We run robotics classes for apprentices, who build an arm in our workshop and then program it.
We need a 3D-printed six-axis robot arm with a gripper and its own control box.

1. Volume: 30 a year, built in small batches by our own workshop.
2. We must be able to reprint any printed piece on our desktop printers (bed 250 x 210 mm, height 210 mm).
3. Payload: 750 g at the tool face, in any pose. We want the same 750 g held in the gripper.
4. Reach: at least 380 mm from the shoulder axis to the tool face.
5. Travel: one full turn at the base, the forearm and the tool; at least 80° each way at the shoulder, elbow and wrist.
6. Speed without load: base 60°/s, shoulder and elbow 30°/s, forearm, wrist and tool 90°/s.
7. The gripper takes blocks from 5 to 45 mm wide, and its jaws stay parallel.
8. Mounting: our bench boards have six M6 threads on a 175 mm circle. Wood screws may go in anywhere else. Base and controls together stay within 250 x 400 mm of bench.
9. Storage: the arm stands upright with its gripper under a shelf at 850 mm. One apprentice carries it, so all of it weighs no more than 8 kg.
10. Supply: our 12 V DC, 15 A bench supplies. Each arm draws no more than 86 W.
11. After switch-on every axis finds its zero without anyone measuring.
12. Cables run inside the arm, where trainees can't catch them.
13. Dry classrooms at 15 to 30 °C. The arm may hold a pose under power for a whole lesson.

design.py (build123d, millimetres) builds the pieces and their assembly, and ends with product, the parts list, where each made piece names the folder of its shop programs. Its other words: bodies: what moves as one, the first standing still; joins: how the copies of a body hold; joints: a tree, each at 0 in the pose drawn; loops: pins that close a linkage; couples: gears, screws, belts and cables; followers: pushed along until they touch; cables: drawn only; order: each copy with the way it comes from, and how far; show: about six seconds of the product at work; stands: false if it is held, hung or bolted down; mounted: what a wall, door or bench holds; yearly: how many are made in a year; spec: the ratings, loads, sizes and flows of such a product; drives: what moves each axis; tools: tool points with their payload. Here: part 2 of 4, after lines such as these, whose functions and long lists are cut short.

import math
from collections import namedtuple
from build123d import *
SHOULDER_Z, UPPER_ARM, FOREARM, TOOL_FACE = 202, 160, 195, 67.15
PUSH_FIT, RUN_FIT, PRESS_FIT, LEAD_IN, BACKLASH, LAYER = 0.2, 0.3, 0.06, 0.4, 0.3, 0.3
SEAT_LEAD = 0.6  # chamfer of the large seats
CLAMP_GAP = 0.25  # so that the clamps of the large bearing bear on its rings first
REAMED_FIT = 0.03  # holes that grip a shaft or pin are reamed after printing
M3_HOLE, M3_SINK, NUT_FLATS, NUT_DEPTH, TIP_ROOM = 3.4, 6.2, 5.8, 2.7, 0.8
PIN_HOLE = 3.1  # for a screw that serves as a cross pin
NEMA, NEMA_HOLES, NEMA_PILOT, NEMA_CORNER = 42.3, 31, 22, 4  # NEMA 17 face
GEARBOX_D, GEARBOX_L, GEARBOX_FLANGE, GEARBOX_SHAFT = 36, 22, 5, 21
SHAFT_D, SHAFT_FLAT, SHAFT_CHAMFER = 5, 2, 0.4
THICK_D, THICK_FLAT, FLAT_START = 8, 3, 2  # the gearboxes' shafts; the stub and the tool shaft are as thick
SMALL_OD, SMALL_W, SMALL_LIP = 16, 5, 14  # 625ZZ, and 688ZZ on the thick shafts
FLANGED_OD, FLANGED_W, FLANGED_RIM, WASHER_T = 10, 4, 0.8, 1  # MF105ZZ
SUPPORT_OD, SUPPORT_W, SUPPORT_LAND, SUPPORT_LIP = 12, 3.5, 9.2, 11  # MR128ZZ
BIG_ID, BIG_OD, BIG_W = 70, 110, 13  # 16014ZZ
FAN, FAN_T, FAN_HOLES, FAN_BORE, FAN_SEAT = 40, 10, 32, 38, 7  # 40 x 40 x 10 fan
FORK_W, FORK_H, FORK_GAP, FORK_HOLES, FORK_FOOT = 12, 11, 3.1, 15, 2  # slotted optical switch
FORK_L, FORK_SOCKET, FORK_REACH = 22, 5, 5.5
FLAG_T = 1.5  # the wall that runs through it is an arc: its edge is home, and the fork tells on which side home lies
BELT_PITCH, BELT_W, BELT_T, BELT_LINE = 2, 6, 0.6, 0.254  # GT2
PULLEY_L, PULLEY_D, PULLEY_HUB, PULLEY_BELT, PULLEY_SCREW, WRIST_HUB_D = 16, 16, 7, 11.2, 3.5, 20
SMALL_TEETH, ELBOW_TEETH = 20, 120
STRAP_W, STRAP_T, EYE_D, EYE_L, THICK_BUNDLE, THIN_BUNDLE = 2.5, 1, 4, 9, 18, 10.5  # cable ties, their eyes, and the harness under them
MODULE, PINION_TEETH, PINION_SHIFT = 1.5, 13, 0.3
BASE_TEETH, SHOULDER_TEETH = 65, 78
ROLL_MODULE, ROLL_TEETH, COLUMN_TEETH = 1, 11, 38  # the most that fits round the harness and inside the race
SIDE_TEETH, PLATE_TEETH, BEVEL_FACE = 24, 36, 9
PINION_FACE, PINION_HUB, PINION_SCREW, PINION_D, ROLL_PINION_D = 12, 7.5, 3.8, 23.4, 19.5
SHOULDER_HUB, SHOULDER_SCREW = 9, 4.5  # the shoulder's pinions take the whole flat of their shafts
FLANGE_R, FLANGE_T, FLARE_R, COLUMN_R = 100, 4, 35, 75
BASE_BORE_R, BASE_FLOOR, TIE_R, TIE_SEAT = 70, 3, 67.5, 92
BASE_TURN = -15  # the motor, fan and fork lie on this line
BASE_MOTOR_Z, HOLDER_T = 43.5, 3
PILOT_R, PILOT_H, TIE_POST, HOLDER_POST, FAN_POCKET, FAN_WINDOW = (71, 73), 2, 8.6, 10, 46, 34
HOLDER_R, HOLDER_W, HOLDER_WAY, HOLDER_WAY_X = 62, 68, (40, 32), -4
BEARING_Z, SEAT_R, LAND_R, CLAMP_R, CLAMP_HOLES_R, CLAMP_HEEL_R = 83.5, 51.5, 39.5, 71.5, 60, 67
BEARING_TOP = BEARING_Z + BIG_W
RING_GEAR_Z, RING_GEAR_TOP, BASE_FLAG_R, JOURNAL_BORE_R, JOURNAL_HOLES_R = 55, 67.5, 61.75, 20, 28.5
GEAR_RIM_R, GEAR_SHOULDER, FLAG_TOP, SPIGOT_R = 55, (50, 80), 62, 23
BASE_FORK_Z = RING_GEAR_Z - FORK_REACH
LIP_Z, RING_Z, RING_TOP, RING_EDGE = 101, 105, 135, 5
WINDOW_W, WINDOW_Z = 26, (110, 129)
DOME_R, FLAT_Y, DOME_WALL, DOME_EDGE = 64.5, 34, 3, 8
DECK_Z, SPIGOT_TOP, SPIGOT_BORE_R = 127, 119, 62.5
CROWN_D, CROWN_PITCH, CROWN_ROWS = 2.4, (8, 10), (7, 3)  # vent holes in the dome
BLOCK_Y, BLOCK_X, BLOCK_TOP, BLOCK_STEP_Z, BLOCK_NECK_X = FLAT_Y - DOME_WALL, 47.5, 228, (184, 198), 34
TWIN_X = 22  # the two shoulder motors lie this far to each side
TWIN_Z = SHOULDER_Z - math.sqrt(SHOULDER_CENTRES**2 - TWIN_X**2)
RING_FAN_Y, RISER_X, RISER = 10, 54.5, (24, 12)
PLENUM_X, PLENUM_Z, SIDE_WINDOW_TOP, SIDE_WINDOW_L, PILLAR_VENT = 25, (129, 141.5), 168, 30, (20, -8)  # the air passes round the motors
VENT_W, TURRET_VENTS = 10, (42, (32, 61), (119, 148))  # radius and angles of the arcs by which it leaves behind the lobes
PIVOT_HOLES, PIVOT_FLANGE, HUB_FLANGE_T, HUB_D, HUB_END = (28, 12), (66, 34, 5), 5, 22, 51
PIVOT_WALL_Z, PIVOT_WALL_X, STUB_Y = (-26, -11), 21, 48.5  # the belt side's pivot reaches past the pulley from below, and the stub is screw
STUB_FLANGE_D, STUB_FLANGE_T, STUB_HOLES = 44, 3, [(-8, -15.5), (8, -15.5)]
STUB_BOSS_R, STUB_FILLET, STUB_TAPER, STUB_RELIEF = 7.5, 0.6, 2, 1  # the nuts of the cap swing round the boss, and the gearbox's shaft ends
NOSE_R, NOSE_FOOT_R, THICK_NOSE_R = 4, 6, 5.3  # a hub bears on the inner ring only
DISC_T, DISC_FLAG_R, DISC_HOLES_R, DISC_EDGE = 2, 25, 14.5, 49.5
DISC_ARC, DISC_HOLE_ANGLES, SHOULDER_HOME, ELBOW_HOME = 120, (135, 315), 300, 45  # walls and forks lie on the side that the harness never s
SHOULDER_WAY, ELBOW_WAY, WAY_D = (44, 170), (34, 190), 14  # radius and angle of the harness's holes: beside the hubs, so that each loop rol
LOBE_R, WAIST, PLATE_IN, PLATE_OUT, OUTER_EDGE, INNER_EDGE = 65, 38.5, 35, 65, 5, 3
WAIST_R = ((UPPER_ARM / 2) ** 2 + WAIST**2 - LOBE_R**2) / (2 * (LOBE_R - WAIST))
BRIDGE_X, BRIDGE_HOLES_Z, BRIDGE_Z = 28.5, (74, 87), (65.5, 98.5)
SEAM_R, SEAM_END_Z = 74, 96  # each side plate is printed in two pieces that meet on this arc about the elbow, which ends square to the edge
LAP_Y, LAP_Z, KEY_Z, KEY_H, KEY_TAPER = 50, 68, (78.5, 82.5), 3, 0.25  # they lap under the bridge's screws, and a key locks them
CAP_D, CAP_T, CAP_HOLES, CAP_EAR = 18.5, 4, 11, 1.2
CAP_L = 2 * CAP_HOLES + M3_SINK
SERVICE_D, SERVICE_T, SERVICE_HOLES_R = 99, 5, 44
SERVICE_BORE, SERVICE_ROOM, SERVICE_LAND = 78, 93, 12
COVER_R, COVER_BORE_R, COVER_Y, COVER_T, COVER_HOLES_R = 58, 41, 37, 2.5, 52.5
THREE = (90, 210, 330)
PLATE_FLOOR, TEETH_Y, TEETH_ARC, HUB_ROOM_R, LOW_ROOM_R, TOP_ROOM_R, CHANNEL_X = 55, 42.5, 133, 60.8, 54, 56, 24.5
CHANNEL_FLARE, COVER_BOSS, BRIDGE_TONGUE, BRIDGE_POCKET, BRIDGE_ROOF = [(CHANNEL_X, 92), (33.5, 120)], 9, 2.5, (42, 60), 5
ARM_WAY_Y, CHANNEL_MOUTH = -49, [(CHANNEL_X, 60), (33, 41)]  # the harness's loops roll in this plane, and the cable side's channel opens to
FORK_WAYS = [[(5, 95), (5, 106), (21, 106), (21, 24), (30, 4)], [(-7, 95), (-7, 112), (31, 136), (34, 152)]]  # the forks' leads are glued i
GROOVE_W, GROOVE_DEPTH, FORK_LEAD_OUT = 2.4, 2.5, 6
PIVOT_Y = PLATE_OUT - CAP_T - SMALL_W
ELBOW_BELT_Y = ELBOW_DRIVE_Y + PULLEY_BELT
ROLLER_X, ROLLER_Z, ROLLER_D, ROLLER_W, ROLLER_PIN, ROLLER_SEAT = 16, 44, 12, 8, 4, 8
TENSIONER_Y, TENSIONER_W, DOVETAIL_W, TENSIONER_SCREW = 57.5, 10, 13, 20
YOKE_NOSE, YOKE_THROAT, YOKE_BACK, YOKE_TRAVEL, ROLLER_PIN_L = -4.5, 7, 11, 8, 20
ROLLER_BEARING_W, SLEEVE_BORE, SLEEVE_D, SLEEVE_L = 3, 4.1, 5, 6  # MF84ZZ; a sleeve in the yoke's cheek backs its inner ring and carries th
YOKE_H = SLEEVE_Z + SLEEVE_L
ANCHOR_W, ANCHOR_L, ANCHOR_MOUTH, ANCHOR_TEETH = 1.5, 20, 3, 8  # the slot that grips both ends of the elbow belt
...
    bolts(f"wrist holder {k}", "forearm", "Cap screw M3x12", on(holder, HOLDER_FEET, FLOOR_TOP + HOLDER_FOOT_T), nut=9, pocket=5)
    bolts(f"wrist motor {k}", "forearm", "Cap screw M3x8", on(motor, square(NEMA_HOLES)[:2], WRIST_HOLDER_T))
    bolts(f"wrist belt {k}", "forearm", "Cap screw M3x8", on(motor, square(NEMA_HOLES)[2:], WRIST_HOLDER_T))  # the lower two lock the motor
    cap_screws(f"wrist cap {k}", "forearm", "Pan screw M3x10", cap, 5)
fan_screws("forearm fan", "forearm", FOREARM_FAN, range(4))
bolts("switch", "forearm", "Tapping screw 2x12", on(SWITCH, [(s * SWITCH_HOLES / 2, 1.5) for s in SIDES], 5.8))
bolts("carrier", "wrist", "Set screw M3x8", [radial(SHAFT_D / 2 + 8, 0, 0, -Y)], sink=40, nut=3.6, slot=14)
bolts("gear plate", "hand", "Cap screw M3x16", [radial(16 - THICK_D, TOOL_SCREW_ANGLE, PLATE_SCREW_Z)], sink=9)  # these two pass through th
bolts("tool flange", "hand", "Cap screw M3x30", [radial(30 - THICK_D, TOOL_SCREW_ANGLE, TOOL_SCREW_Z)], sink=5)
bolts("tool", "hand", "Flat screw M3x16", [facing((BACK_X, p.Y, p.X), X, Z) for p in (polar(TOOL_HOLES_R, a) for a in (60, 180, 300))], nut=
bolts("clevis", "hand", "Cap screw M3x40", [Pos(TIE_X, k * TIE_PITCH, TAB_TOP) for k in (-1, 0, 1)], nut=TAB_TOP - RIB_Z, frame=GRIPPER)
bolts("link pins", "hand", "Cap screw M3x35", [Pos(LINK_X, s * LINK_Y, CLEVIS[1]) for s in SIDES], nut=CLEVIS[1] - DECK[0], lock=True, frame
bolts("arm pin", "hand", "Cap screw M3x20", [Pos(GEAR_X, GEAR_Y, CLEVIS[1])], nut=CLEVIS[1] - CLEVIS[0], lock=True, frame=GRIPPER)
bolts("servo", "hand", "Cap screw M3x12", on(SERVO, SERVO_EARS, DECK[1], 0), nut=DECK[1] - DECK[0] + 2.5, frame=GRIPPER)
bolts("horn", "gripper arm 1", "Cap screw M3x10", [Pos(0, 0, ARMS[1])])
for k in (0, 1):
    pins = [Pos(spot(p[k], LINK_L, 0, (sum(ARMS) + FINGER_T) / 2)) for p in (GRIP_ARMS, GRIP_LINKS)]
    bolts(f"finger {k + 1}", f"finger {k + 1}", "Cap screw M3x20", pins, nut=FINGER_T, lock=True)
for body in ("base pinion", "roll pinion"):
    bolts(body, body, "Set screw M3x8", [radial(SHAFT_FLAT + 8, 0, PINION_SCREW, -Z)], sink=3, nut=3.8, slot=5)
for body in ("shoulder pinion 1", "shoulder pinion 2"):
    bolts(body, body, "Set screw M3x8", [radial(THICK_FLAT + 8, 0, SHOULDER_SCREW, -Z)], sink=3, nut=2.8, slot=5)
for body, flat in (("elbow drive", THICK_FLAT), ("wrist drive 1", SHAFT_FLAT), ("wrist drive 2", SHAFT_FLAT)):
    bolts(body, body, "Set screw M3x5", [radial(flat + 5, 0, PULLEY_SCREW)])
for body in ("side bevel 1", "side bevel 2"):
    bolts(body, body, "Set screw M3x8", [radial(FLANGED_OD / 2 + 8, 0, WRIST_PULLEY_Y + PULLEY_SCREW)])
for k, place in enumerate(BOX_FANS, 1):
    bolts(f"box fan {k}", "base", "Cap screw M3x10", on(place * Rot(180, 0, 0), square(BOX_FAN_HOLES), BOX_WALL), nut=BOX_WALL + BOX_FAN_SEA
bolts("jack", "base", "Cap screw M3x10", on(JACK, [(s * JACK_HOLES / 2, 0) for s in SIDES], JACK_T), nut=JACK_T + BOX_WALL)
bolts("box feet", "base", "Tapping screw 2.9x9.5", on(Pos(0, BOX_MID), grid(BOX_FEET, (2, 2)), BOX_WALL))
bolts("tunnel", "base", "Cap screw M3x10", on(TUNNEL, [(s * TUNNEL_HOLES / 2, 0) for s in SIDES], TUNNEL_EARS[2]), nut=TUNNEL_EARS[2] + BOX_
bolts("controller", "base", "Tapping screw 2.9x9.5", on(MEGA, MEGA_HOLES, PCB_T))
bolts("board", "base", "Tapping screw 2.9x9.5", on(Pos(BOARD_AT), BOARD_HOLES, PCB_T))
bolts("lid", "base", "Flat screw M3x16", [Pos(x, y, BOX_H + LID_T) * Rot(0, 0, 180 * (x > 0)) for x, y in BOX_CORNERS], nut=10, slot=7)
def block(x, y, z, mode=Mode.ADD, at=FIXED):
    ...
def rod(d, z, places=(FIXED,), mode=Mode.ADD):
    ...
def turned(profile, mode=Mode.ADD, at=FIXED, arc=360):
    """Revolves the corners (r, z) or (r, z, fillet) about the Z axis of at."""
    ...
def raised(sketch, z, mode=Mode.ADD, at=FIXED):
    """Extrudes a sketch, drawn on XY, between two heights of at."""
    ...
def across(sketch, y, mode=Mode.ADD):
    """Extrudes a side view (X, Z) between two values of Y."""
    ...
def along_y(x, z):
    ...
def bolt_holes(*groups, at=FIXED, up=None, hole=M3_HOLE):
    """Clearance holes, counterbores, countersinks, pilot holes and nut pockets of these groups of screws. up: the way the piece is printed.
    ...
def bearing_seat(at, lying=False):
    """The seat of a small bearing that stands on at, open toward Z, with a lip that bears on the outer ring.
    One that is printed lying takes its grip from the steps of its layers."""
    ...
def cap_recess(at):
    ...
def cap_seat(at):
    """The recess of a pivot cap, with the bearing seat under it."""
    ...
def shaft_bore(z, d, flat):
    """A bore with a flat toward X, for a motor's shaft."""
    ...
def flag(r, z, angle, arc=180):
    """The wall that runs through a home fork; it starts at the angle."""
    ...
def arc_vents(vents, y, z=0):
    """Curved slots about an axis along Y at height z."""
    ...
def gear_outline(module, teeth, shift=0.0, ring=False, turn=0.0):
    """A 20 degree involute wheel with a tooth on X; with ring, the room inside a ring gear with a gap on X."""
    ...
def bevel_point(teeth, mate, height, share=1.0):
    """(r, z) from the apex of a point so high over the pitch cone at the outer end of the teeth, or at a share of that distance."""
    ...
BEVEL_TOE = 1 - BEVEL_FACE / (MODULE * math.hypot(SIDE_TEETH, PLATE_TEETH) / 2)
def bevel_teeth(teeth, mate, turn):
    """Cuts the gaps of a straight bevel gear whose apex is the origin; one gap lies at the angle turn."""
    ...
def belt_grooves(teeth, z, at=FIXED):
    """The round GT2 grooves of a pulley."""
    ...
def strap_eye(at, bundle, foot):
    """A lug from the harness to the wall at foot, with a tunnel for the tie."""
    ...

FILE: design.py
def make_base_motor_holder():
    top = BASE_MOTOR_Z + HOLDER_T
    with BuildPart() as part:
        with BuildSketch() as outline:
            Rectangle(2 * BASE_BORE_R, HOLDER_W)
            Circle(HOLDER_R, mode=KEEP)
            with Locations((-59, 0)):
                RectangleRounded(18, FORK_L + 4, 3)  # tongue under the fork
            with Locations((HOLDER_WAY_X, 0)):
                SlotOverall(*HOLDER_WAY, mode=CUT)  # the harness rises here
        raised(outline.sketch, (BASE_MOTOR_Z, top), at=INNER)
        block(centred(FORK_W), centred(FORK_L), (top - BASE_FORK_Z, 0), at=BASE_FORK)
        rod(NEMA_PILOT + 2 * PUSH_FIT, (0, HOLDER_T), [BASE_MOTOR], CUT)
        bolt_holes("base motor", "base holder", "base fork")
    return part.part


def make_base_gear():
    rim, journal, top = BASE_FLAG_R + FLAG_T / 2, (BIG_ID + PRESS_FIT) / 2, BEARING_TOP - CLAMP_GAP
    eaves = FLAG_TOP + rim - GEAR_RIM_R
    with BuildPart() as part:
        turned([(JOURNAL_BORE_R, RING_GEAR_Z), (GEAR_RIM_R, RING_GEAR_Z), (GEAR_RIM_R, FLAG_TOP), (rim, eaves), GEAR_SHOULDER, (LAND_R, GEAR_SHOULDER[1]),
                (LAND_R, BEARING_Z), (journal, BEARING_Z), (journal, top - SEAT_LEAD), (journal - SEAT_LEAD, top),
                (SPIGOT_R, top), (SPIGOT_R, LIP_Z - LEAD_IN), (SPIGOT_R - LEAD_IN, LIP_Z), (JOURNAL_BORE_R, LIP_Z)])
        flag(BASE_FLAG_R, (RING_GEAR_Z, eaves), BASE_TURN)
        raised(gear_outline(MODULE, BASE_TEETH, PINION_SHIFT, ring=True), (RING_GEAR_Z, RING_GEAR_TOP), CUT)
        bolt_holes("journal", up=Z)
    return part.part


def pinion(module, teeth, hub_d, hub_l, d, flat, screw):
    with BuildPart() as part:
        rod(hub_d, (0, hub_l))
        raised(gear_outline(module, teeth, PINION_SHIFT), (hub_l, hub_l + PINION_FACE))
        shaft_bore((0, hub_l + PINION_FACE), d, flat)
        turned([(0, 0), (d / 2 + LEAD_IN, 0), (0, d / 2 + LEAD_IN)], CUT)
        bolt_holes(screw)
    return part.part


def make_pinion():
    return pinion(MODULE, PINION_TEETH, PINION_D, PINION_HUB, SHAFT_D, SHAFT_FLAT, "base pinion")


# ---- Turret
def make_turret_bottom():
    spigot, bore = BASE_BORE_R - PUSH_FIT / 2, SPIGOT_R + PUSH_FIT
    with BuildPart() as part:
        turned([(bore + LEAD_IN, BEARING_TOP), (LAND_R, BEARING_TOP), (LAND_R + LIP_Z - BEARING_TOP, LIP_Z),
                (COLUMN_R - LEAD_IN, LIP_Z), (COLUMN_R, LIP_Z + LEAD_IN), (COLUMN_R, RING_Z - LEAD_IN), (COLUMN_R - LEAD_IN, RING_Z),
                (spigot, RING_Z), (spigot, SPIGOT_TOP - 1), (spigot - 1, SPIGOT_TOP), (SPIGOT_BORE_R, SPIGOT_TOP), (SPIGOT_BORE_R, RING_Z), (bore, RING_Z, 2), (bore, BEARING_TOP + LEAD_IN)])
        block((-COLUMN_R, -55), centred(WINDOW_W), (WINDOW_Z[0], SPIGOT_TOP), CUT)
        bolt_holes("journal", "ring")
    return part.part

def make_turret_body():
    room, bore = TWIN_X + 0.1, GEARBOX_D / 2 + PUSH_FIT
    with BuildPart() as part:
        turned([(0, DECK_Z), (BASE_BORE_R, DECK_Z), (BASE_BORE_R, RING_Z + LEAD_IN), (BASE_BORE_R + LEAD_IN, RING_Z),
                (COLUMN_R - LEAD_IN, RING_Z), (COLUMN_R, RING_Z + LEAD_IN), (COLUMN_R, RING_TOP, RING_EDGE), (0, RING_TOP)])
        block((-COLUMN_R, -66), centred(WINDOW_W), WINDOW_Z, CUT)
        # the block that carries the three geared motors
        with BuildSketch() as side:
            half = [(BLOCK_X, RING_TOP), (BLOCK_X, BLOCK_STEP_Z[0]), (BLOCK_NECK_X, BLOCK_STEP_Z[1]), (BLOCK_NECK_X, BLOCK_TOP - 5), (BLOCK_NECK_X - 5, BLOCK_TOP)]
            Polygon(*half, *[(-x, z) for x, z in half[::-1]], align=None)
        across(side.sketch, (-BLOCK_Y, BLOCK_Y))
        for motor in (*TWIN_MOTORS, ELBOW_MOTOR):
            block((-room, room), (-room, room), (-2 * BLOCK_Y, -GEARBOX_L), CUT, motor)
            turned([(0, 0), (bore, 0), (bore, SEAT_LEAD - GEARBOX_L), (bore + SEAT_LEAD, -GEARBOX_L), (0, -GEARBOX_L)], CUT, motor)
        for motor in TWIN_MOTORS:  # each fan blows into a well under its motor, and out through the window that takes the motor's plug
            under = [-BLOCK_Y - RING_FAN_Y + y for y in centred(FAN_WINDOW)]
            block((0, PLENUM_X), (PLENUM_Z[0] - TWIN_Z, RING_TOP - TWIN_Z), under, CUT, motor)
            block((0, BLOCK_X - TWIN_X), (RING_TOP - TWIN_Z, PLENUM_Z[1] - TWIN_Z), under, CUT, motor)
            block((0, BLOCK_X - TWIN_X), (RING_TOP - TWIN_Z, SIDE_WINDOW_TOP - TWIN_Z), (-2 * BLOCK_Y, SIDE_WINDOW_L - 2 * BLOCK_Y), CUT, motor)
        rod(STANDOFF, (DECK_Z - RING_TOP - FAN_SEAT, -FAN_SEAT), [b.place for b in BOLTS if b.group == "ring fans"])
        block((-room, room), (-BLOCK_Y, BLOCK_Y - GEARBOX_L), (SHOULDER_Z, BLOCK_TOP), CUT)
        rod(PILLAR_VENT[0], centred(2 * BLOCK_X), [facing((0, PILLAR_VENT[1], SHOULDER_Z), X)], CUT)
        rod(FAN_BORE - 2, (DECK_Z - RING_TOP - 2, 0), RING_FANS, CUT)
        with BuildSketch() as risers:
            with Locations((-RISER_X, 0), (RISER_X, 0)):
                SlotOverall(*RISER, rotation=90)
        raised(risers.sketch, (DECK_Z, RING_TOP), CUT)
        strap_eye(TURRET_STRAP, THIN_BUNDLE, RISER_X - BLOCK_X + 2)
        block((THIN_BUNDLE / 2 + EYE_D + 0.2, RISER_X - TWIN_X), centred(EYE_D + 2), centred(STRAP_W + 1), CUT, TURRET_STRAP)  # its tunnel opens into the motor's pocket
        bolt_holes("ring", "geared motor 1", "geared motor 2", "geared motor 3", "ring fans", "pivot", "belt pivot")
    return part.part


def capsule(r, foot, centre):
    """Half the section of a cylinder from foot to centre that ends in a half ball."""
    with BuildSketch(Plane.XZ) as section:
        with BuildLine():
            way = math.copysign(1, centre - foot)
            Polyline((0, centre + way * r), (0, foot), (r, foot), (r, centre))
            TangentArc((r, centre), (0, centre + way * r), tangent=(0, way))
        make_face()
    return section.sketch


def flattened(r, foot, centre, y, edge):
    """A capsule that is cut flat on both sides, with round edges."""
    with BuildPart() as body:
        revolve(capsule(r, foot, centre), Axis.Z)
        block((-2 * r, 2 * r), y, (centre - 2 * r, centre + 2 * r), KEEP)
        fillet([e for f in body.faces().filter_by(Axis.Y) for e in f.edges() if abs(e.center().Z - foot) > 1], edge)
    return body.part


def make_turret_top():
    with BuildPart() as part:
        add(flattened(DOME_R, RING_TOP, SHOULDER_Z, (-FLAT_Y, FLAT_Y), DOME_EDGE))
        add(flattened(DOME_R - DOME_WALL, RING_TOP, SHOULDER_Z, (-BLOCK_Y, BLOCK_Y + PUSH_FIT / 2), DOME_EDGE - DOME_WALL), mode=CUT)
        for motor, hub in zip((*TWIN_MOTORS, ELBOW_MOTOR), (PINION_D, PINION_D, PULLEY_D)):  # the top slides down over the three shafts
            x, y, z = motor.position
            with BuildSketch() as slot:
                SlotCenterPoint((x, RING_TOP), (x, z), THICK_D + 1)
                with Locations((x, z)):
                    Circle(hub / 2 + 1)
            across(slot.sketch, (math.copysign(BLOCK_Y - 1, y), math.copysign(FLAT_Y, y)), CUT)
        rod(WAY_D, (-FLAT_Y, -BLOCK_Y), [facing(about_y(*SHOULDER_WAY, 0, SHOULDER_Z), Y)], CUT)
        rod(SHAFT_D + 2 * PUSH_FIT, (-FLAT_Y, -BLOCK_Y), [along_y(0, SHOULDER_Z)], CUT)
        rod(CROWN_D, (SHOULDER_Z + 40, SHOULDER_Z + 2 * DOME_R), on(FIXED, grid(CROWN_PITCH, CROWN_ROWS)), CUT)
        arc_vents(TURRET_VENTS, (-FLAT_Y, FLAT_Y), SHOULDER_Z)
        bolt_holes("geared motor 1", "geared motor 2", "geared motor 3", "pivot", "belt pivot", "shoulder disc")
    return part.part


def hub_boss(at):
    """The boss that carries a sensor disc and ends on the inner ring of a bearing."""
    end = HUB_END - FLAT_Y - HUB_FLANGE_T
    nose = PIVOT_Y - FLAT_Y - HUB_FLANGE_T
    turned([(0, 0), (HUB_D / 2, 0), (HUB_D / 2, end - 1), (HUB_D / 2 - 1, end), (NOSE_FOOT_R, end), (NOSE_FOOT_R, nose - 2), (NOSE_R, nose), (0, nose)], at=at)
    rod(SHAFT_D - REAMED_FIT, (-HUB_FLANGE_T, nose), [at], CUT)


def make_shoulder_pivot():
    with BuildPart() as part:
        with BuildSketch() as flange:
            RectangleRounded(*PIVOT_FLANGE)
            Circle(DISC_FLAG_R + FLAG_T / 2)
        raised(flange.sketch, (-HUB_FLANGE_T, 0), at=SHOULDER_HUB_FACE)
        hub_boss(SHOULDER_HUB_FACE)
        bolt_holes("pivot", "shoulder disc", up=-Y)
    return part.part


def make_belt_pivot():
    """It holds the stub beyond the elbow's motor pulley, so that the arm's weight bypasses the gearbox. The belt swings above its wall."""
    foot, top = PIVOT_WALL_Z
    seat = (STUB_FLANGE_D + PUSH_FIT) / 2
    with BuildPart() as part:
        with BuildSketch() as flange:
            with Locations((0, SHOULDER_Z)):
                RectangleRounded(*PIVOT_FLANGE)
                half = [(PIVOT_WALL_X, foot), (PIVOT_FLANGE[0] / 2 - 2, -PIVOT_FLANGE[1] / 2 + 2)]
                Polygon(*half, *[(-x, z) for x, z in half[::-1]], align=None)
            SlotCenterPoint((0, BLOCK_TOP), (0, SHOULDER_Z), PULLEY_D + 2, mode=CUT)
        across(flange.sketch, (FLAT_Y, FLAT_Y + HUB_FLANGE_T))
        block(centred(2 * PIVOT_WALL_X), (FLAT_Y, STUB_Y + STUB_FLANGE_T), (SHOULDER_Z + foot, SHOULDER_Z + top))
        turned([(0, 0), (seat, 0), (seat, STUB_FLANGE_T - LEAD_IN), (seat + LEAD_IN, STUB_FLANGE_T), (0, STUB_FLANGE_T)], CUT, STUB)  # cradles the stub's flange
        bolt_holes("belt pivot", "stub")
    return part.part


def make_stub_shaft():
    """The arm turns on its pin, and its cup holds the bearing of the gearbox's shaft: the belt's pull closes through it."""
    rim, pin, seat, nose = STUB_FLANGE_D / 2, THICK_D / 2, SUPPORT_OD / 2, PIVOT_Y - STUB_Y
    with BuildPart() as part:
        turned([(0, SUPPORT_W + STUB_RELIEF), (SUPPORT_LIP / 2, SUPPORT_W + STUB_RELIEF), (SUPPORT_LIP / 2, SUPPORT_W), (seat, SUPPORT_W), (seat, LEAD_IN), (seat + LEAD_IN, 0),
                (rim - SHAFT_CHAMFER, 0), (rim, SHAFT_CHAMFER), (rim, STUB_FLANGE_T - SHAFT_CHAMFER), (rim - SHAFT_CHAMFER, STUB_FLANGE_T),
                (STUB_BOSS_R, STUB_FLANGE_T, STUB_FILLET), (STUB_BOSS_R, nose - STUB_TAPER), (THICK_NOSE_R, nose),
                (pin, nose), (pin, STUB_SHAFT - SHAFT_CHAMFER), (pin - SHAFT_CHAMFER, STUB_SHAFT), (0, STUB_SHAFT)])
        bolt_holes("stub", at=STUB.inverse())
    return part.part


def make_shoulder_pinion():
    return pinion(MODULE, PINION_TEETH, PINION_D, SHOULDER_HUB, THICK_D, THICK_FLAT, "shoulder pinion 1")


def make_sensor_disc():
    with BuildPart() as part:
        rod(2 * DISC_FLAG_R + FLAG_T, (0, DISC_T))
        flag(DISC_FLAG_R, (DISC_T, DISC_EDGE - FLAT_Y - HUB_FLANGE_T), 0, DISC_ARC)
        rod(HUB_D + 2 * PUSH_FIT, (0, DISC_T), mode=CUT)
        rod(M3_HOLE, (0, DISC_T), DISC_HOLES, CUT)
    return part.part


# ---- Upper arm
def arm_outline():
    hollow = Vector(WAIST + WAIST_R, UPPER_ARM / 2)
    x, z, _ = hollow.normalized() * LOBE_R
    with BuildSketch() as outline:
        with BuildLine():
            ThreePointArc((-x, z), (0, -LOBE_R), (x, z))
            ThreePointArc((x, UPPER_ARM - z), (0, UPPER_ARM + LOBE_R), (-x, UPPER_ARM - z))
            for s in SIDES:
                ThreePointArc((s * x, z), (s * WAIST, UPPER_ARM / 2), (s * x, UPPER_ARM - z))
        make_face()
    return outline.sketch


def side_blank(s):
    """What all four pieces of the side plates are cut from: the outline, the channel and the bridge's holes."""
    across(arm_outline(), (s * PLATE_IN, s * PLATE_OUT))
    for y, radius in ((PLATE_OUT, OUTER_EDGE), (PLATE_IN, INNER_EDGE)):
        fillet(edges().filter_by_position(Axis.Y, s * y - 0.01, s * y + 0.01), radius)
    with BuildSketch() as channel:
        half = [(CHANNEL_X, 0), *CHANNEL_FLARE]
        Polygon(*half, *[(-x, z) for x, z in half[::-1]], align=None)
    across(channel.sketch, (s * PLATE_IN, s * PLATE_FLOOR), CUT)
    bolt_holes(f"bridge {SIDES.index(s) + 1}")
    spare = [along_y(-x * BRIDGE_X, z) for x, z in zip(SIDES, BRIDGE_HOLES_Z)]  # two of the four holes stay empty
    rod(M3_HOLE, (s * PLATE_IN, s * PLATE_OUT), spare, CUT)
    rod(M3_SINK, (s * (PLATE_OUT - 2.4), s * PLATE_OUT), spare, CUT)


def lobe_share(s, play, key_h):
    """What belongs to the upper lobe: all inside the seam, and the legs that lap under the lower piece, less its tapered key."""
    with BuildPart() as share:
        block((-LOBE_R, LOBE_R), (s * PLATE_IN, s * LAP_Y), (LAP_Z - play, UPPER_ARM))
        with BuildSketch(Plane.YZ):
            Polygon((s * LAP_Y, KEY_Z[0]), (s * LAP_Y, KEY_Z[1]), (s * (LAP_Y - key_h), KEY_Z[1] - key_h * KEY_TAPER), (s * (LAP_Y - key_h), KEY_Z[0] + key_h * KEY_TAPER), align=None)
        extrude(amount=LOBE_R, both=True, mode=CUT)
        rod(2 * (SEAM_R + play), (s * PLATE_IN, s * PLATE_OUT), [along_y(0, UPPER_ARM)])
        block((-LOBE_R, LOBE_R), (s * PLATE_IN, s * PLATE_OUT), (SEAM_END_Z - play, UPPER_ARM))
    return share.part


def side_plate(s):
    """The lower piece, with the inner teeth of the shoulder."""
    side_blank(s)
    add(lobe_share(s, PUSH_FIT, KEY_H), mode=CUT)
    with BuildSketch() as sector:
        Polygon((0, 0), *[polar(100, 270 + TEETH_ARC * k / 3) for k in range(-3, 4)], align=None)
    with BuildSketch() as teeth:
        add(gear_outline(MODULE, SHOULDER_TEETH, PINION_SHIFT, ring=True, turn=270))
        add(sector.sketch, mode=KEEP)
        Circle(LOW_ROOM_R)
    across(teeth.sketch, (s * PLATE_IN, s * PLATE_FLOOR), CUT)
    with BuildSketch() as hub_room:
        Circle(HUB_ROOM_R)
        add(sector.sketch, mode=KEEP)
    across(hub_room.sketch, (s * PLATE_IN, s * TEETH_Y), CUT)
    cap_seat(ARM_CAPS[s + 1])
    bolt_holes(f"cap {s + 2}")


def side_lobe(s):
    """The upper piece, with the room that a cover shuts."""
    side_blank(s)
    add(lobe_share(s, 0, KEY_H + RUN_FIT), mode=KEEP)
    with BuildSketch() as room:
        with Locations((0, UPPER_ARM)):
            Circle(TOP_ROOM_R)
            with Locations(*[polar(COVER_HOLES_R, a) for a in THREE]):
                Circle(COVER_BOSS / 2, mode=CUT)
    across(room.sketch, (s * PLATE_IN, s * PLATE_FLOOR), CUT)
    rod(2 * (COVER_R + PUSH_FIT), (s * PLATE_IN, s * (COVER_Y + COVER_T)), [along_y(0, UPPER_ARM)], CUT)
    bolt_holes(f"cover {SIDES.index(s) + 1}", up=-s * Y)


def lead_groove(k):
    """The groove in the cable side's floor that takes the lead of one fork."""
    end = spot(ARM_FORKS[k], 0, FORK_L / 2 + FORK_SOCKET + FORK_LEAD_OUT, 0)
    with BuildSketch() as groove:
        with BuildLine():
            FilletPolyline(*FORK_WAYS[k], (end.X, end.Z), radius=LEAD_BEND * THIN_LEAD - PUSH_FIT)
        trace(line_width=GROOVE_W)
    across(groove.sketch, (-PLATE_FLOOR, -PLATE_FLOOR - GROOVE_DEPTH), CUT)


def make_cable_side_plate():
    with BuildPart() as part:
        side_plate(-1)
        with BuildSketch() as mouth:
            Polygon(*CHANNEL_MOUTH, *[(-x, z) for x, z in CHANNEL_MOUTH[::-1]], align=None)
        across(mouth.sketch, (-PLATE_IN, -PLATE_FLOOR), CUT)
        strap_eye(ARM_STRAP, THIN_BUNDLE, PLATE_OUT - CAP_T + ARM_WAY_Y)
        lead_groove(0)
        bolt_holes("shoulder fork")
    return part.part


def make_cable_side_lobe():
    with BuildPart() as part:
        side_lobe(-1)
        cap_seat(ARM_CAPS[1])
        for k in (0, 1):
            lead_groove(k)
        bolt_holes("cap 2", "elbow fork")
    return part.part


def dovetail(x, play=0, at=FIXED, mode=Mode.ADD):
    """The foot of a tensioner, or its groove, between two values of X."""
    half = [(DOVETAIL_W / 2 + play, 0), (DOVETAIL_W / 2 + play, 0.5), (TENSIONER_W / 2 + play, TENSIONER_Y - PLATE_FLOOR)]
    with BuildSketch() as section:
        Polygon(*half, *[(-y, z) for y, z in half[::-1]], align=None)
    raised(section.sketch, x, mode, at * Plane.YZ.location)


def make_belt_side_plate():
    with BuildPart() as part:
        side_plate(1)
        middle = facing((0, TENSIONER_Y, ROLLER_Z), -Y)  # the tensioners drop into their groove here
        way, depth = centred(2 * (ROLLER_X + YOKE_BACK + YOKE_TRAVEL)), (0, TENSIONER_Y - PLATE_IN)
        dovetail(way, RUN_FIT, middle, CUT)
        block(way, centred(TENSIONER_W + 2 * RUN_FIT), depth, CUT, middle)
        block(centred(YOKE_BACK - YOKE_NOSE + 1), centred(DOVETAIL_W + 2 * RUN_FIT), depth, CUT, middle)
        bolt_holes("tensioners")
    return part.part


def make_belt_side_lobe():
    with BuildPart() as part:
        side_lobe(1)
        rod(SERVICE_D + 2 * PUSH_FIT, (PLATE_OUT - SERVICE_T, PLATE_OUT), [along_y(0, UPPER_ARM)], CUT)
        with BuildSketch() as opening:  # room to lay the belt round the pulley
            with Locations((0, UPPER_ARM)):
                Circle(SERVICE_ROOM / 2)
                with Locations(*[upright(SERVICE_BORE / 2, a, 0) for a in THREE]):
                    Rectangle(SERVICE_LAND, SERVICE_LAND, align=(Align.MIN, Align.CENTER), mode=CUT)
        across(opening.sketch, (PLATE_FLOOR, PLATE_OUT), CUT)
        bolt_holes("service cover")
    return part.part


def make_service_cover():
    pilot, rim, under = SERVICE_BORE / 2 - PUSH_FIT, SERVICE_D / 2, PLATE_OUT - SERVICE_T
    with BuildPart() as part:
        turned([(0, PLATE_FLOOR), (pilot - LEAD_IN, PLATE_FLOOR), (pilot, PLATE_FLOOR + LEAD_IN), (pilot, under), (rim, under), (rim, PLATE_OUT - LEAD_IN), (rim - LEAD_IN, PLATE_OUT), (0, PLATE_OUT)], at=along_y(0, UPPER_ARM))
        cap_seat(ARM_CAPS[3])
        bolt_holes("cap 4", "service cover")
    return part.part


def make_lobe_cover():
    with BuildPart() as part:
        turned([(COVER_BORE_R, 0), (COVER_R - LEAD_IN, 0), (COVER_R, LEAD_IN), (COVER_R, COVER_T), (COVER_BORE_R, COVER_T)])
        with Locations(*[polar(COVER_HOLES_R, a, COVER_T) for a in THREE]):
            CounterSinkHole(M3_HOLE / 2, 3.36, counter_sink_angle=90)
    return part.part

def make_bridge():
    with BuildPart() as part:
        across(arm_outline(), (-PLATE_IN, PLATE_IN))
        block((-LOBE_R, LOBE_R), (-PLATE_IN, PLATE_IN), BRIDGE_Z, KEEP)
        chamfer(part.edges().filter_by(Axis.Y), LEAD_IN)
        block((PUSH_FIT - CHANNEL_X, CHANNEL_X - PUSH_FIT), centred(2 * (PLATE_IN + BRIDGE_TONGUE)), BRIDGE_Z)  # tongues that close the channels
        upright_edges = part.edges().filter_by(Axis.Z).group_by(Axis.Y)
        chamfer(upright_edges[0] + upright_edges[-1], SEAT_LEAD)
        with BuildSketch() as pocket:
            RectangleRounded(*BRIDGE_POCKET, 5)
        raised(pocket.sketch, (BRIDGE_Z[0], BRIDGE_Z[1] - BRIDGE_ROOF), CUT)
        bolt_holes("bridge 1", "bridge 2")
    return part.part


def make_pivot_cap():
    ears = on(FIXED, [(s * CAP_HOLES, 0) for s in SIDES])
    with BuildPart() as part:
        turned([(0, 0), (CAP_D / 2, 0), (CAP_D / 2, CAP_T - RUN_FIT), (CAP_D / 2 - RUN_FIT, CAP_T), (0, CAP_T)])
        block(centred(CAP_L), centred(M3_SINK), (0, CAP_EAR))
        rod(M3_SINK, (CAP_EAR, CAP_T), ears, CUT)
        rod(M3_HOLE, (0, CAP_EAR), ears, CUT)
        turned([(0, 0), (NOSE_FOOT_R, 0), (THICK_D / 2 + 0.5, 1.5), (THICK_D / 2 + 0.5, CAP_T - 0.8), (0, CAP_T - 0.8)], CUT)  # clears the inner ring and the shaft
    return part.part


def make_tensioner():
    low = TENSIONER_Y - ELBOW_BELT_Y - ROLLER_W / 2 - RUN_FIT
    high = low + ROLLER_W + 2 * RUN_FIT
    with BuildPart() as part:
        block((YOKE_NOSE, YOKE_BACK), centred(TENSIONER_W), (0, YOKE_H))
        block((YOKE_NOSE, YOKE_THROAT), centred(TENSIONER_W), (low, high), CUT)
        dovetail((YOKE_NOSE, YOKE_BACK))
        rod(ROLLER_PIN + PUSH_FIT / 2, (0, low), mode=CUT)  # the groove's floor shuts the pin in
        seat = (SLEEVE_D - REAMED_FIT) / 2
        turned([(0, high), (seat, high), (seat, YOKE_H - LEAD_IN), (seat + LEAD_IN, YOKE_H), (0, YOKE_H)], CUT)  # the sleeve is pressed in flush
    return part.part


def make_roller():
    seat = (ROLLER_SEAT - REAMED_FIT) / 2
    with BuildPart() as part:
        turned([(seat, 0), (ROLLER_D / 2, 0), (ROLLER_D / 2, ROLLER_W), (4.7, ROLLER_W), (4.7, 4.9), (seat, 4.9)])  # seat of an MF84ZZ
    return part.part


# ---- Elbow
def make_elbow_housing():
    with BuildPart() as room:
        revolve(capsule(HOUSING_BORE_R - 1, RACE_Z, 0), Axis.Z)
        with BuildSketch(Plane.YZ):
            half = [(CHEEK_Y, -ARM_R), (CHEEK_Y, ROLL_MOTOR_Z), (ROOM_Y, ROLL_MOTOR_Z), (ROOM_Y, RACE_Z)]
            Polygon(*half, *[(-y, z) for y, z in half[::-1]], align=None)
        extrude(amount=ARM_R, both=True, mode=KEEP)
        block(centred(4 * ARM_R), centred(2 * FLAT_Y), (-FAN_DECK_T, 0), CUT, ELBOW_FAN)
        rod(STANDOFF, (-FAN_SEAT - 8, -FAN_SEAT), [b.place for b in BOLTS if b.group == "elbow fan"], CUT)
        rod(FAN_BORE - 2, (-FAN_DECK_T, 0), [ELBOW_FAN])
        block(*FLUE)
    with BuildPart() as part:
        add(flattened(ARM_R, COLLAR_Z, 0, (-FLAT_Y, FLAT_Y), CHEEK_EDGE))
        turned([(0, COLLAR_Z), (ARM_R, COLLAR_Z), (ARM_R, COLLAR_TOP - LEAD_IN), (ARM_R - LEAD_IN, COLLAR_TOP), (0, COLLAR_TOP)])
        add(room.part, mode=CUT)
        turned([(0, RACE_Z), (HOUSING_BORE_R, RACE_Z), (HOUSING_BORE_R, COLLAR_TOP - SEAT_LEAD), (HOUSING_BORE_R + SEAT_LEAD, COLLAR_TOP), (0, COLLAR_TOP)], CUT)
        rod(2 * BALL_R + 1, (RACE_Z - 1, RACE_Z), mode=CUT)  # clears the flange of the column
        rod(SHAFT_D - REAMED_FIT, (-FLAT_Y, FLAT_Y), [along_y(0, 0)], CUT)
        rod(WAY_D, (-FLAT_Y, -CHEEK_Y), [facing(about_y(*ELBOW_WAY, 0), Y)], CUT)
        arc_vents(ELBOW_INLETS, (-FLAT_Y, -CHEEK_Y))
        with BuildSketch() as outlet:
            with Locations(OUTLET_AT):
                RectangleRounded(*OUTLET)
        across(outlet.sketch, (-FLAT_Y, FLAT_Y), CUT)
        strap_eye(HOUSING_STRAP, THIN_BUNDLE, CHEEK_Y)
        bolt_holes("elbow pulley", "elbow hub", "elbow fan", "roll clamp", "race", up=-Z)
    return part.part


def make_elbow_pulley():
    r, near, far = pulley_r(ELBOW_TEETH), ELBOW_BELT_Y - BELT_W / 2 - 0.4, ELBOW_BELT_Y + BELT_W / 2 + 0.2
    with BuildPart() as part:
        turned([(0, FLAT_Y), (r - 2.5, FLAT_Y), (r + 2, near - 1.3), (r + 2, near), (r, near), (r, far), (r + 1, far + 1), (r + 1, PULLEY_TOP),
                (HUB_D / 2, PULLEY_TOP), (HUB_D / 2 - 1, HUB_END), (NOSE_FOOT_R, HUB_END), (NOSE_FOOT_R, PIVOT_Y - 2), (NOSE_R, PIVOT_Y), (0, PIVOT_Y)], at=along_y(0, 0))
        belt_grooves(ELBOW_TEETH, (near, far), along_y(0, 0))
        with BuildSketch() as anchor:  # both ends of the belt are pressed in from the side, back to back
            half = [(ANCHOR_W / 2, r - ANCHOR_L), (ANCHOR_W / 2, r - ANCHOR_MOUTH), (ANCHOR_W / 2 + 1, r - 1), (ANCHOR_W / 2 + ANCHOR_MOUTH, r), (ANCHOR_W / 2 + ANCHOR_MOUTH, r + 3)]
            Polygon(*half, *[(-x, z) for x, z in half[::-1]], align=None)
            with Locations((0, r - (ANCHOR_L + ANCHOR_MOUTH) / 2)), GridLocations(0, BELT_PITCH, 1, ANCHOR_TEETH):
                SlotOverall(ANCHOR_W + 1.5, 1.15)
        across(anchor.sketch, (near, PULLEY_TOP), CUT)
        rod(SHAFT_D - REAMED_FIT, (FLAT_Y, PIVOT_Y), [along_y(0, 0)], CUT)
        bolt_holes("elbow pulley", "belt clamp", up=Y)
    return part.part


def make_belt_clamp():
    with BuildPart() as part:
        with BuildSketch() as outline:
            with Locations((0, BELT_CLAMP_Z)):
                RectangleRounded(*BELT_CLAMP, 3)
        across(outline.sketch, (PULLEY_TOP, PULLEY_TOP + BELT_CLAMP_T))
        block(centred(ANCHOR_W - RUN_FIT), (ELBOW_BELT_Y + BELT_W / 2, PULLEY_TOP), [BELT_CLAMP_Z + z for z in centred(BELT_CLAMP[1])])  # the rib keeps the belt's ends down in their teeth
        bolt_holes("belt clamp")
    return part.part


def make_elbow_hub():
    with BuildPart() as part:
        rod(2 * DISC_FLAG_R + FLAG_T, (-HUB_FLANGE_T, 0), [ELBOW_DISC])
        hub_boss(ELBOW_DISC)
        bolt_holes("elbow hub")
    return part.part


def make_roll_motor_clamp():
    top = ROLL_MOTOR_Z + HOLDER_T
    with BuildPart() as part:
        with BuildSketch() as outline:
            Rectangle(2 * HOUSING_BORE_R, 2 * (ROOM_Y - PUSH_FIT))
            Circle(HOUSING_BORE_R - 1 - PUSH_FIT / 2, mode=KEEP)  # the housing's bore sets the centres of the gears
            with Locations((CLAMP_WAY_X, 0)):
                RectangleRounded(*CLAMP_WAY, 8, mode=CUT)  # the harness rises here
        raised(outline.sketch, (ROLL_MOTOR_Z, top))
        block(centred(FORK_W), centred(FORK_L), (top - ROLL_FORK_Z, 0), at=ROLL_FORK)
        rod(NEMA_PILOT + PUSH_FIT, (0, HOLDER_T), [ROLL_MOTOR], CUT)
        bolt_holes("roll motor", "roll clamp", "roll fork")
    return part.part


def make_roll_pinion():
    return pinion(ROLL_MODULE, ROLL_TEETH, ROLL_PINION_D, PINION_HUB, SHAFT_D, SHAFT_FLAT, "roll pinion")


def ball_track():
    """A track that touches each ball on four flanks at 45 degrees, which print without support."""
    r = BALL_D / 2
    with BuildSketch(Plane.XZ) as section:
        with Locations((BALL_R, BALL_Z)):
            Rectangle(2 * r, 2 * r, rotation=45)
        fillet(section.vertices().sort_by(Axis.X)[0], r - 0.5)
    revolve(section.sketch, Axis.Z, mode=CUT)


def race_half(low, high):
    rim = HOUSING_BORE_R - PUSH_FIT / 2
    turned([(BALL_R + 0.5, low), (rim - LEAD_IN, low), (rim, low + LEAD_IN), (rim, high), (BALL_R + 0.5, high)])
    ball_track()


def make_outer_race():
    with BuildPart() as part:
        race_half(RACE_Z, BALL_Z - RACE_GAP / 2)
        bolt_holes("race", "race clamp", up=Z)
    return part.part


def make_race_clamp():
    with BuildPart() as part:
        race_half(BALL_Z + RACE_GAP / 2, COLLAR_TOP)
        bolt_holes("race", "race clamp", up=-Z)
    return part.part


def plug_trough():
    with BuildSketch() as trough:
        RectangleRounded(*TROUGH, rotation=TROUGH_ANGLE)
    raised(trough.sketch, (TROUGH_Z, FLOOR_TOP), CUT)


def make_geared_column():
    flange = BALL_R - 0.5
    with BuildPart() as part:
        turned([(0, COLUMN_GEAR_TOP), (COLUMN_NECK_R, COLUMN_GEAR_TOP), (COLUMN_NECK_R, RACE_Z), (flange, RACE_Z), (flange, FLOOR_Z), (0, FLOOR_Z)])
        raised(gear_outline(ROLL_MODULE, COLUMN_TEETH, -PINION_SHIFT), (COLUMN_FOOT, COLUMN_GEAR_TOP))
        rod(COLUMN_BORE, (COLUMN_FOOT, FLOOR_Z), mode=CUT)
        ball_track()
        plug_trough()
        bolt_holes("sensor ring", "floor", up=-Z)
    return part.part


def make_sensor_ring():
    with BuildPart() as part:
        rod(2 * ROLL_FLAG_R + FLAG_T, (RACE_Z - DISC_T, RACE_Z))
        flag(ROLL_FLAG_R, (ROLL_FLAG_Z, RACE_Z - DISC_T), 0)
        rod(2 * (COLUMN_NECK_R + PUSH_FIT), (RACE_Z - DISC_T, RACE_Z), mode=CUT)
        bolt_holes("sensor ring")
    return part.part


# ---- Forearm
def make_forearm_floor():
    spigot = SHELL_BORE_R - PUSH_FIT / 2
    with BuildPart() as part:
        with BuildSketch() as lugs:
            with Locations(*[upright(spigot - 2, a, 0) for a in SHELL_SCREW_ANGLES]):
                Rectangle(*LUG)
            Circle(spigot, mode=KEEP)
        raised(lugs.sketch, (FLOOR_TOP, LUG_TOP))
        turned([(COLUMN_BORE / 2, FLOOR_Z), (ARM_R - LEAD_IN, FLOOR_Z), (ARM_R, FLOOR_Z + LEAD_IN), (ARM_R, SHELL_Z - RUN_FIT), (ARM_R - RUN_FIT, SHELL_Z),
                (spigot, SHELL_Z), (spigot, FLOOR_TOP), (COLUMN_BORE / 2, FLOOR_TOP, 2)])
        for peg in (p for holder in WRIST_HOLDERS for p in on(holder, PEGS, FLOOR_TOP)):
            turned([(0, 0), (PEG_D / 2, 0), (PEG_D / 2, PEG_H - SEAT_LEAD), (PEG_D / 2 - SEAT_LEAD, PEG_H), (0, PEG_H)], at=peg)
        plug_trough()
        bolt_holes("floor", "shell", "wrist holder 1", "wrist holder 2", up=Z)
    return part.part


def upright_outline(foot, play=0):
    """The land on which a wrist cap sits, from the wrist's axis down to foot."""
    with BuildSketch() as outline:
        with Locations((0, FOREARM)):
            Circle(UPRIGHT_R + play)
        with Locations((0, foot)):
            Rectangle(CAP_L + 2 * play, FOREARM + M3_SINK / 2 + play - foot, align=(Align.CENTER, Align.MIN))
    return outline.sketch


def make_forearm_shell():
    with BuildPart() as part:
        revolve(capsule(ARM_R, SHELL_Z, FOREARM), Axis.Z)
        with BuildSketch(Plane(FOREARM_FAN * Pos(0, 0, FAN_T) * Rot(180, 0, 0))):
            Rectangle(FAN_FRAME, FAN_FRAME)
        extrude(amount=FAN_T + 8, taper=-FAN_FLARE)
        revolve(capsule(SHELL_BORE_R, SHELL_Z, FOREARM), Axis.Z, mode=CUT)
        across(upright_outline(SHELL_Z, PUSH_FIT), (UPRIGHT_Y[1] - PUSH_FIT, PUSH_FIT - UPRIGHT_Y[1]), CUT)  # grooves that guide and steady the holders
        turned([(0, SHELL_Z), (SHELL_BORE_R + SEAT_LEAD, SHELL_Z), (SHELL_BORE_R + SEAT_LEAD - 1, SHELL_Z + 1), (0, SHELL_Z + 1)], CUT)
        with BuildSketch(Plane.YZ):  # the slot for the neck
            with Locations((0, FOREARM + 40 - NECK_D / 2 - 1)):
                RectangleRounded(SLOT_W, 80, SLOT_CORNER)
        extrude(amount=ARM_R + 1, both=True, mode=CUT)
        block(centred(FAN + 2 * RUN_FIT), centred(FAN + 2 * RUN_FIT), (0, FAN_T), CUT, FOREARM_FAN)
        rod(FAN_BORE - 2, (-10, 0), [FOREARM_FAN], CUT)
        for cap in WRIST_CAPS:
            cap_recess(cap)
        block((-8, 0), centred(PLUG_W + PUSH_FIT / 2), centred(PLUG_T + PUSH_FIT / 2), CUT, Pos(ARM_R, 0, PLUG_Z))  # takes the socket of the servo's lead
        bolt_holes("shell", "forearm fan")
    return part.part


def make_wrist_motor_holder():
    """It carries a motor and one bearing of the wrist shaft, so the belt's pull closes inside it, and the belt is set with the shell off."""
    side, face, top, (pad_x, pad_y, pad_z) = WRIST_MOTOR_X + NEMA / 2, -WRIST_MOTOR_Y, SWITCH_AT[2], SWITCH_PAD
    with BuildPart() as part:
        with BuildSketch() as plate:
            Polygon((WEB_X[0], FLOOR_TOP), (side - 3, FLOOR_TOP), (side, LUG_TOP), (side, HEAD_Z[0]), (pad_x[1] + 2, top), (WEB_X[0], top), align=None)
        across(plate.sketch, (face - WRIST_HOLDER_T, face))
        with BuildSketch() as foot:
            with Locations((HOLDER_FOOT_X[0], face)):
                Rectangle(HOLDER_FOOT_X[1] - HOLDER_FOOT_X[0], HOLDER_FOOT_R, align=(Align.MIN, Align.MAX))
            Circle(HOLDER_FOOT_R, mode=KEEP)
        raised(foot.sketch, (FLOOR_TOP, FLOOR_TOP + HOLDER_FOOT_T))
        with BuildSketch() as web:
            Polygon((face, FLOOR_TOP), (face, HEAD_Z[0]), (HEAD_Y, HEAD_Z[0]), (UPRIGHT_Y[0], FLOOR_TOP + HOLDER_FOOT_T), (UPRIGHT_Y[0], FLOOR_TOP), align=None)
        raised(web.sketch, WEB_X, at=Plane.YZ.location)
        block(HEAD_X, (HEAD_Y, face), HEAD_Z)
        block(pad_x, (pad_y, face), (pad_z, top))  # for the screws of the home switch
        with BuildSketch() as post:
            Polygon(*POST, align=None)
        across(post.sketch, (UPRIGHT_Y[0], pad_y))
        across(upright_outline(POST[0][1]), UPRIGHT_Y)
        block(centred(WING_W), (WING_Y, UPRIGHT_Y[0]), (POST[0][1], FOREARM + WING_H))  # for the nuts of the cap
        bearing_seat(WRIST_CAPS[0] * Pos(0, 0, -SMALL_W))
        rod(SMALL_LIP, UPRIGHT_Y, [along_y(0, FOREARM)], CUT)
        with BuildSketch() as slots:  # the motor slides to tighten its belt
            with Locations(((BELT_TIGHT - BELT_SLACK) / 2, 0)):
                SlotCenterToCenter(BELT_TIGHT + BELT_SLACK, NEMA_PILOT + 2 * PUSH_FIT)
                with Locations(*square(NEMA_HOLES)):
                    SlotCenterToCenter(BELT_TIGHT + BELT_SLACK, M3_HOLE)
        raised(slots.sketch, (0, WRIST_HOLDER_T), CUT, WRIST_MOTORS[0])
        with BuildSketch() as sockets:  # the slot takes up the scatter of the pegs' distance
            with Locations(PEGS[0]):
                SlotCenterToCenter(PEG_SLOT, PEG_D + PUSH_FIT)
            with Locations(PEGS[1]):
                Circle((PEG_D + PUSH_FIT) / 2)
        raised(sockets.sketch, (FLOOR_TOP, FLOOR_TOP + PEG_H + LEAD_IN), CUT)
        bolt_holes("wrist holder 1", "wrist cap 1", "switch", up=-Y)
    return part.part

# ---- Wrist
def make_wrist_carrier():
    half, (low, high) = CARRIER_W / 2, TOOL_BEARINGS_Z
    cam = math.degrees(math.atan2(SWITCH_AT[2] + 3 - FOREARM, SWITCH_AT[0]))  # meets the switch when the wrist is straight
    with BuildPart() as part:
        with BuildSketch() as side:
            Circle(CARRIER_R)
            Circle(CARRIER_BORE_R, mode=CUT)
            Rectangle(2 * CARRIER_BORE_R + 2, SPOKE_T)
            RectangleRounded(*CARRIER_HUB, 4)
        across(side.sketch, (-half, half))
        rod(NECK_D, (CARRIER_BORE_R - 2, high + SMALL_W))
        block((-ARM_R, ARM_R), (-half, half), (-ARM_R, 2 * ARM_R), KEEP)
        with BuildSketch() as relief:
            Polygon((-16, low - 6), (16, low - 6), (10, low), (-10, low), align=None)
        across(relief.sketch, (-half, half), CUT)
        bearing_seat(Pos(0, 0, high), lying=True)
        bearing_seat(facing((0, 0, low + SMALL_W), -Z), lying=True)
        with BuildSketch(Plane(facing(about_y(CARRIER_BORE_R, cam, -half), about_y(1, cam, 0), -Y))) as ramp:
            Polygon((-1, -CAM_L / 2), (0, -CAM_L / 2), (CAM_H, -1), (CAM_H, 1), (0, CAM_L / 2), (-1, CAM_L / 2), align=None)
        extrude(ramp.sketch, CAM_W)
        rod(SHAFT_D + PUSH_FIT / 2, (-half, half), [along_y(0, 0)], CUT)
        bolt_holes("carrier")
    return part.part


def make_side_bevel():
    tip, toe, root = (bevel_point(SIDE_TEETH, PLATE_TEETH, h * MODULE, share) for h, share in ((1, 1), (1, BEVEL_TOE), (-1.4, BEVEL_TOE)))
    back, socket = WRIST_PULLEY_Y + PULLEY_HUB, (WRIST_HUB_D - PRESS_FIT) / 2
    with BuildPart() as part:
        turned([(0, SIDE_BEARING_Y), (BEVEL_HUB_R, SIDE_BEARING_Y), (BEVEL_HUB_R, root[1]), root, toe, tip, (tip[0] - 3 * MODULE, back), (0, back)])
        bevel_teeth(SIDE_TEETH, PLATE_TEETH, 0)
        bearing_seat(facing((0, 0, SIDE_BEARING_Y + SMALL_W), -Z))
        turned([(0, SIDE_BEARING_Y), (SMALL_LIP / 2, SIDE_BEARING_Y), (SMALL_LIP / 2, WRIST_PULLEY_Y - 3), (socket, WRIST_PULLEY_Y), (socket, back - LEAD_IN), (socket + LEAD_IN, back), (0, back)], CUT)
        block((0, FLANGED_OD / 2 + 8 + RUN_FIT), centred(PIN_HOLE), (WRIST_PULLEY_Y + 1.5, back), CUT)  # the pulley's screw is its key
    return part.part


def make_gear_plate():
    tip, toe, root = (bevel_point(PLATE_TEETH, SIDE_TEETH, h * MODULE, share) for h, share in ((1, 1), (1, BEVEL_TOE), (-1.4, BEVEL_TOE)))
    with BuildPart() as part:
        turned([(0, TOOL_SHAFT_Z - 3), (THICK_D / 2, TOOL_SHAFT_Z - 3), (PLATE_WEB_R, root[1] + 2), (PLATE_WEB_R, root[1]), root, toe, tip, (tip[0], PLATE_BACK_Z), (PLATE_NOSE_R, TOOL_BEARINGS_Z[0]), (0, TOOL_BEARINGS_Z[0])])
        bevel_teeth(PLATE_TEETH, SIDE_TEETH, 180 / PLATE_TEETH)
        rod(THICK_D + PUSH_FIT / 2, (0, TOOL_BEARINGS_Z[0]), mode=CUT)
        bolt_holes("gear plate", hole=PIN_HOLE)
    return part.part


def make_tool_flange():
    r, pilot = TOOL_D / 2, TOOL_PILOT / 2 + PUSH_FIT
    with BuildPart() as part:
        turned([(0, TOOL_BACK), (r - 0.5, TOOL_BACK), (r, TOOL_BACK + 0.5), (r, TOOL_RIM - 0.5), (r - 0.5, TOOL_RIM), (pilot + LEAD_IN, TOOL_RIM), (pilot, TOOL_RIM - LEAD_IN), (pilot, TOOL_FACE), (0, TOOL_FACE)])
        rod(THICK_D + PUSH_FIT / 2, (TOOL_BACK, TOOL_FACE), mode=CUT)
        bolt_holes("tool flange", hole=PIN_HOLE)
        bolt_holes("tool", at=facing((0, 0, 0), X, Z), up=Z)
    return part.part


# ---- Gripper
def make_gripper_frame():
    axis, width = facing((0, 0, 0), X), (-GRIP_W, GRIP_W)
    with BuildPart() as part:
        rod(TOOL_D, (TOOL_RIM + PUSH_FIT, BACK_X), [axis])
        block((0, BACK_X), width, (-TOOL_D, TAB_TOP), KEEP)
        block((TOOL_RIM + PUSH_FIT, BACK_X), width, (RIB_Z, TAB_TOP))
        turned([(0, TOOL_FACE), (TOOL_PILOT / 2 - LEAD_IN, TOOL_FACE), (TOOL_PILOT / 2, TOOL_FACE + LEAD_IN), (TOOL_PILOT / 2, TOOL_RIM + PUSH_FIT), (0, TOOL_RIM + PUSH_FIT)], at=axis)
        block((BACK_X, TAB_END), width, (CLEVIS[1], TAB_TOP))
        block((BACK_X, BLOCK_END), width, (RIB_Z, CLEVIS[0]))
        with BuildSketch() as deck:
            Polygon((BACK_X, -GRIP_W), (TAB_END, DECK_Y[0]), (DECK_X[0], DECK_Y[0]), (DECK_X[1], -NOSE_Y),
                    (DECK_X[1], NOSE_Y), (DECK_X[0], DECK_Y[1]), (TAB_END, DECK_Y[1]), (BACK_X, GRIP_W), align=None)
        raised(deck.sketch, DECK)
        with BuildSketch() as post:
            with Locations((LINK_X, 0)):
                SlotCenterToCenter(2 * LINK_Y, 9, rotation=90)
        raised(post.sketch, (DECK[1], CLEVIS[0]))
        block((-SERVO_W / 2 - RUN_FIT, SERVO_W / 2 + RUN_FIT), (-SERVO_AXIS - RUN_FIT, SERVO_L - SERVO_AXIS + RUN_FIT), DECK, CUT, SERVO)
        bolt_holes("tool", "clevis", "link pins", "servo")
    return part.part


def make_gripper_clevis():
    with BuildPart() as part:
        with BuildSketch() as plan:
            Polygon((BACK_X, -GRIP_W), (CLEVIS_X[0], -GRIP_W), (CLEVIS_X[1], -NOSE_Y), (CLEVIS_X[1], NOSE_Y), (CLEVIS_X[0], GRIP_W), (BACK_X, GRIP_W), align=None)
            fillet([v for v in plan.vertices() if v.X > BACK_X + 1], 5)
        raised(plan.sketch, CLEVIS)
        block((BLOCK_END - 1, CLEVIS_X[1] + 5), (-GRIP_W, GRIP_W), (ARMS[0] - RUN_FIT, ARMS[1] + RUN_FIT), CUT)
        rod(HORN_L + 2, (CLEVIS[0], ARMS[0]), [SERVO], CUT)
        rod(M3_SINK - 0.3, (ARMS[1], CLEVIS[1]), [SERVO], CUT)  # the head of the horn's screw turns here
        bolt_holes("clevis", "link pins", "arm pin")
    return part.part


def gripper_bar():
    with BuildSketch() as bar:
        SlotCenterPoint((LINK_L / 2, 0), (0, 0), LINK_W)
        with Locations((0, 0), (LINK_L, 0)):
            Circle(LINK_EYE / 2)
    raised(bar.sketch, ARMS)


def toothed_arm(s):
    step = 360 / GRIP_TEETH
    turn, bare = (s + 1) * step / 4, (GRIP_TEETH - GRIP_SECTOR) * step
    start = -GRIP_SECTOR_START * step - turn
    with BuildSketch() as wheel:
        add(gear_outline(MODULE, GRIP_TEETH, turn=turn))
        Polygon((0, 0), *[polar(25, s * (start + bare * k / 3)) for k in range(4)], align=None, mode=CUT)  # from gap to gap
        Circle(MODULE * (GRIP_TEETH / 2 - 1.25) - 0.2)
    raised(wheel.sketch, ARMS)
    gripper_bar()
    rod(M3_HOLE - 0.1, ARMS, [FIXED, Pos(LINK_L, 0)], CUT)


def make_driven_arm():
    with BuildPart() as part:
        toothed_arm(-1)
        with BuildSketch() as horn:
            SlotOverall(HORN_L + PUSH_FIT, HORN_W + PUSH_FIT)
        raised(horn.sketch, (ARMS[0], HORN_TOP), CUT)
    return part.part


def make_geared_arm():
    with BuildPart() as part:
        toothed_arm(1)
    return part.part


def make_gripper_link():
    with BuildPart() as part:
        gripper_bar()
        rod(M3_HOLE - 0.1, ARMS, [FIXED, Pos(LINK_L, 0)], CUT)
    return part.part


def make_finger():
    pin, root = Vector(LINK_X - GEAR_X, LINK_Y - GEAR_Y), spot(GRIP_ARMS[1], LINK_L, 0, 0)
    tip, jaw, slot = FINGER_TIP - root.X, JAW_Y + PAD_T - root.Y, (ARMS[1] - ARMS[0]) / 2 + RUN_FIT
    with BuildPart() as part:
        with BuildSketch() as plan:
            Polygon((-7.5, -2.5), (pin.X - 2, pin.Y - 5), (pin.X + 9, jaw), (tip, jaw), (tip, jaw + JAW_T), (pin.X + 8, pin.Y + 4), (-4, 7), align=None)
            fillet([v for v in plan.vertices() if v.X < pin.X + 8.5], FINGER_ROUND)
        extrude(amount=FINGER_T / 2, both=True)
        block((-10, pin.X + 6), (-20, 10), (-slot, slot), CUT)
        rod(M3_HOLE - 0.1, (-FINGER_T, FINGER_T), [FIXED, Pos(pin)], CUT)
    return part.part


# ---- Control box
def box_outline(inset):
    with BuildSketch() as outline:
        with Locations((0, BOX_MID)):
            RectangleRounded(BOX_W - 2 * inset, BOX_Y[1] - BOX_Y[0] - 2 * inset, BOX_CORNER - inset)
    return outline.sketch
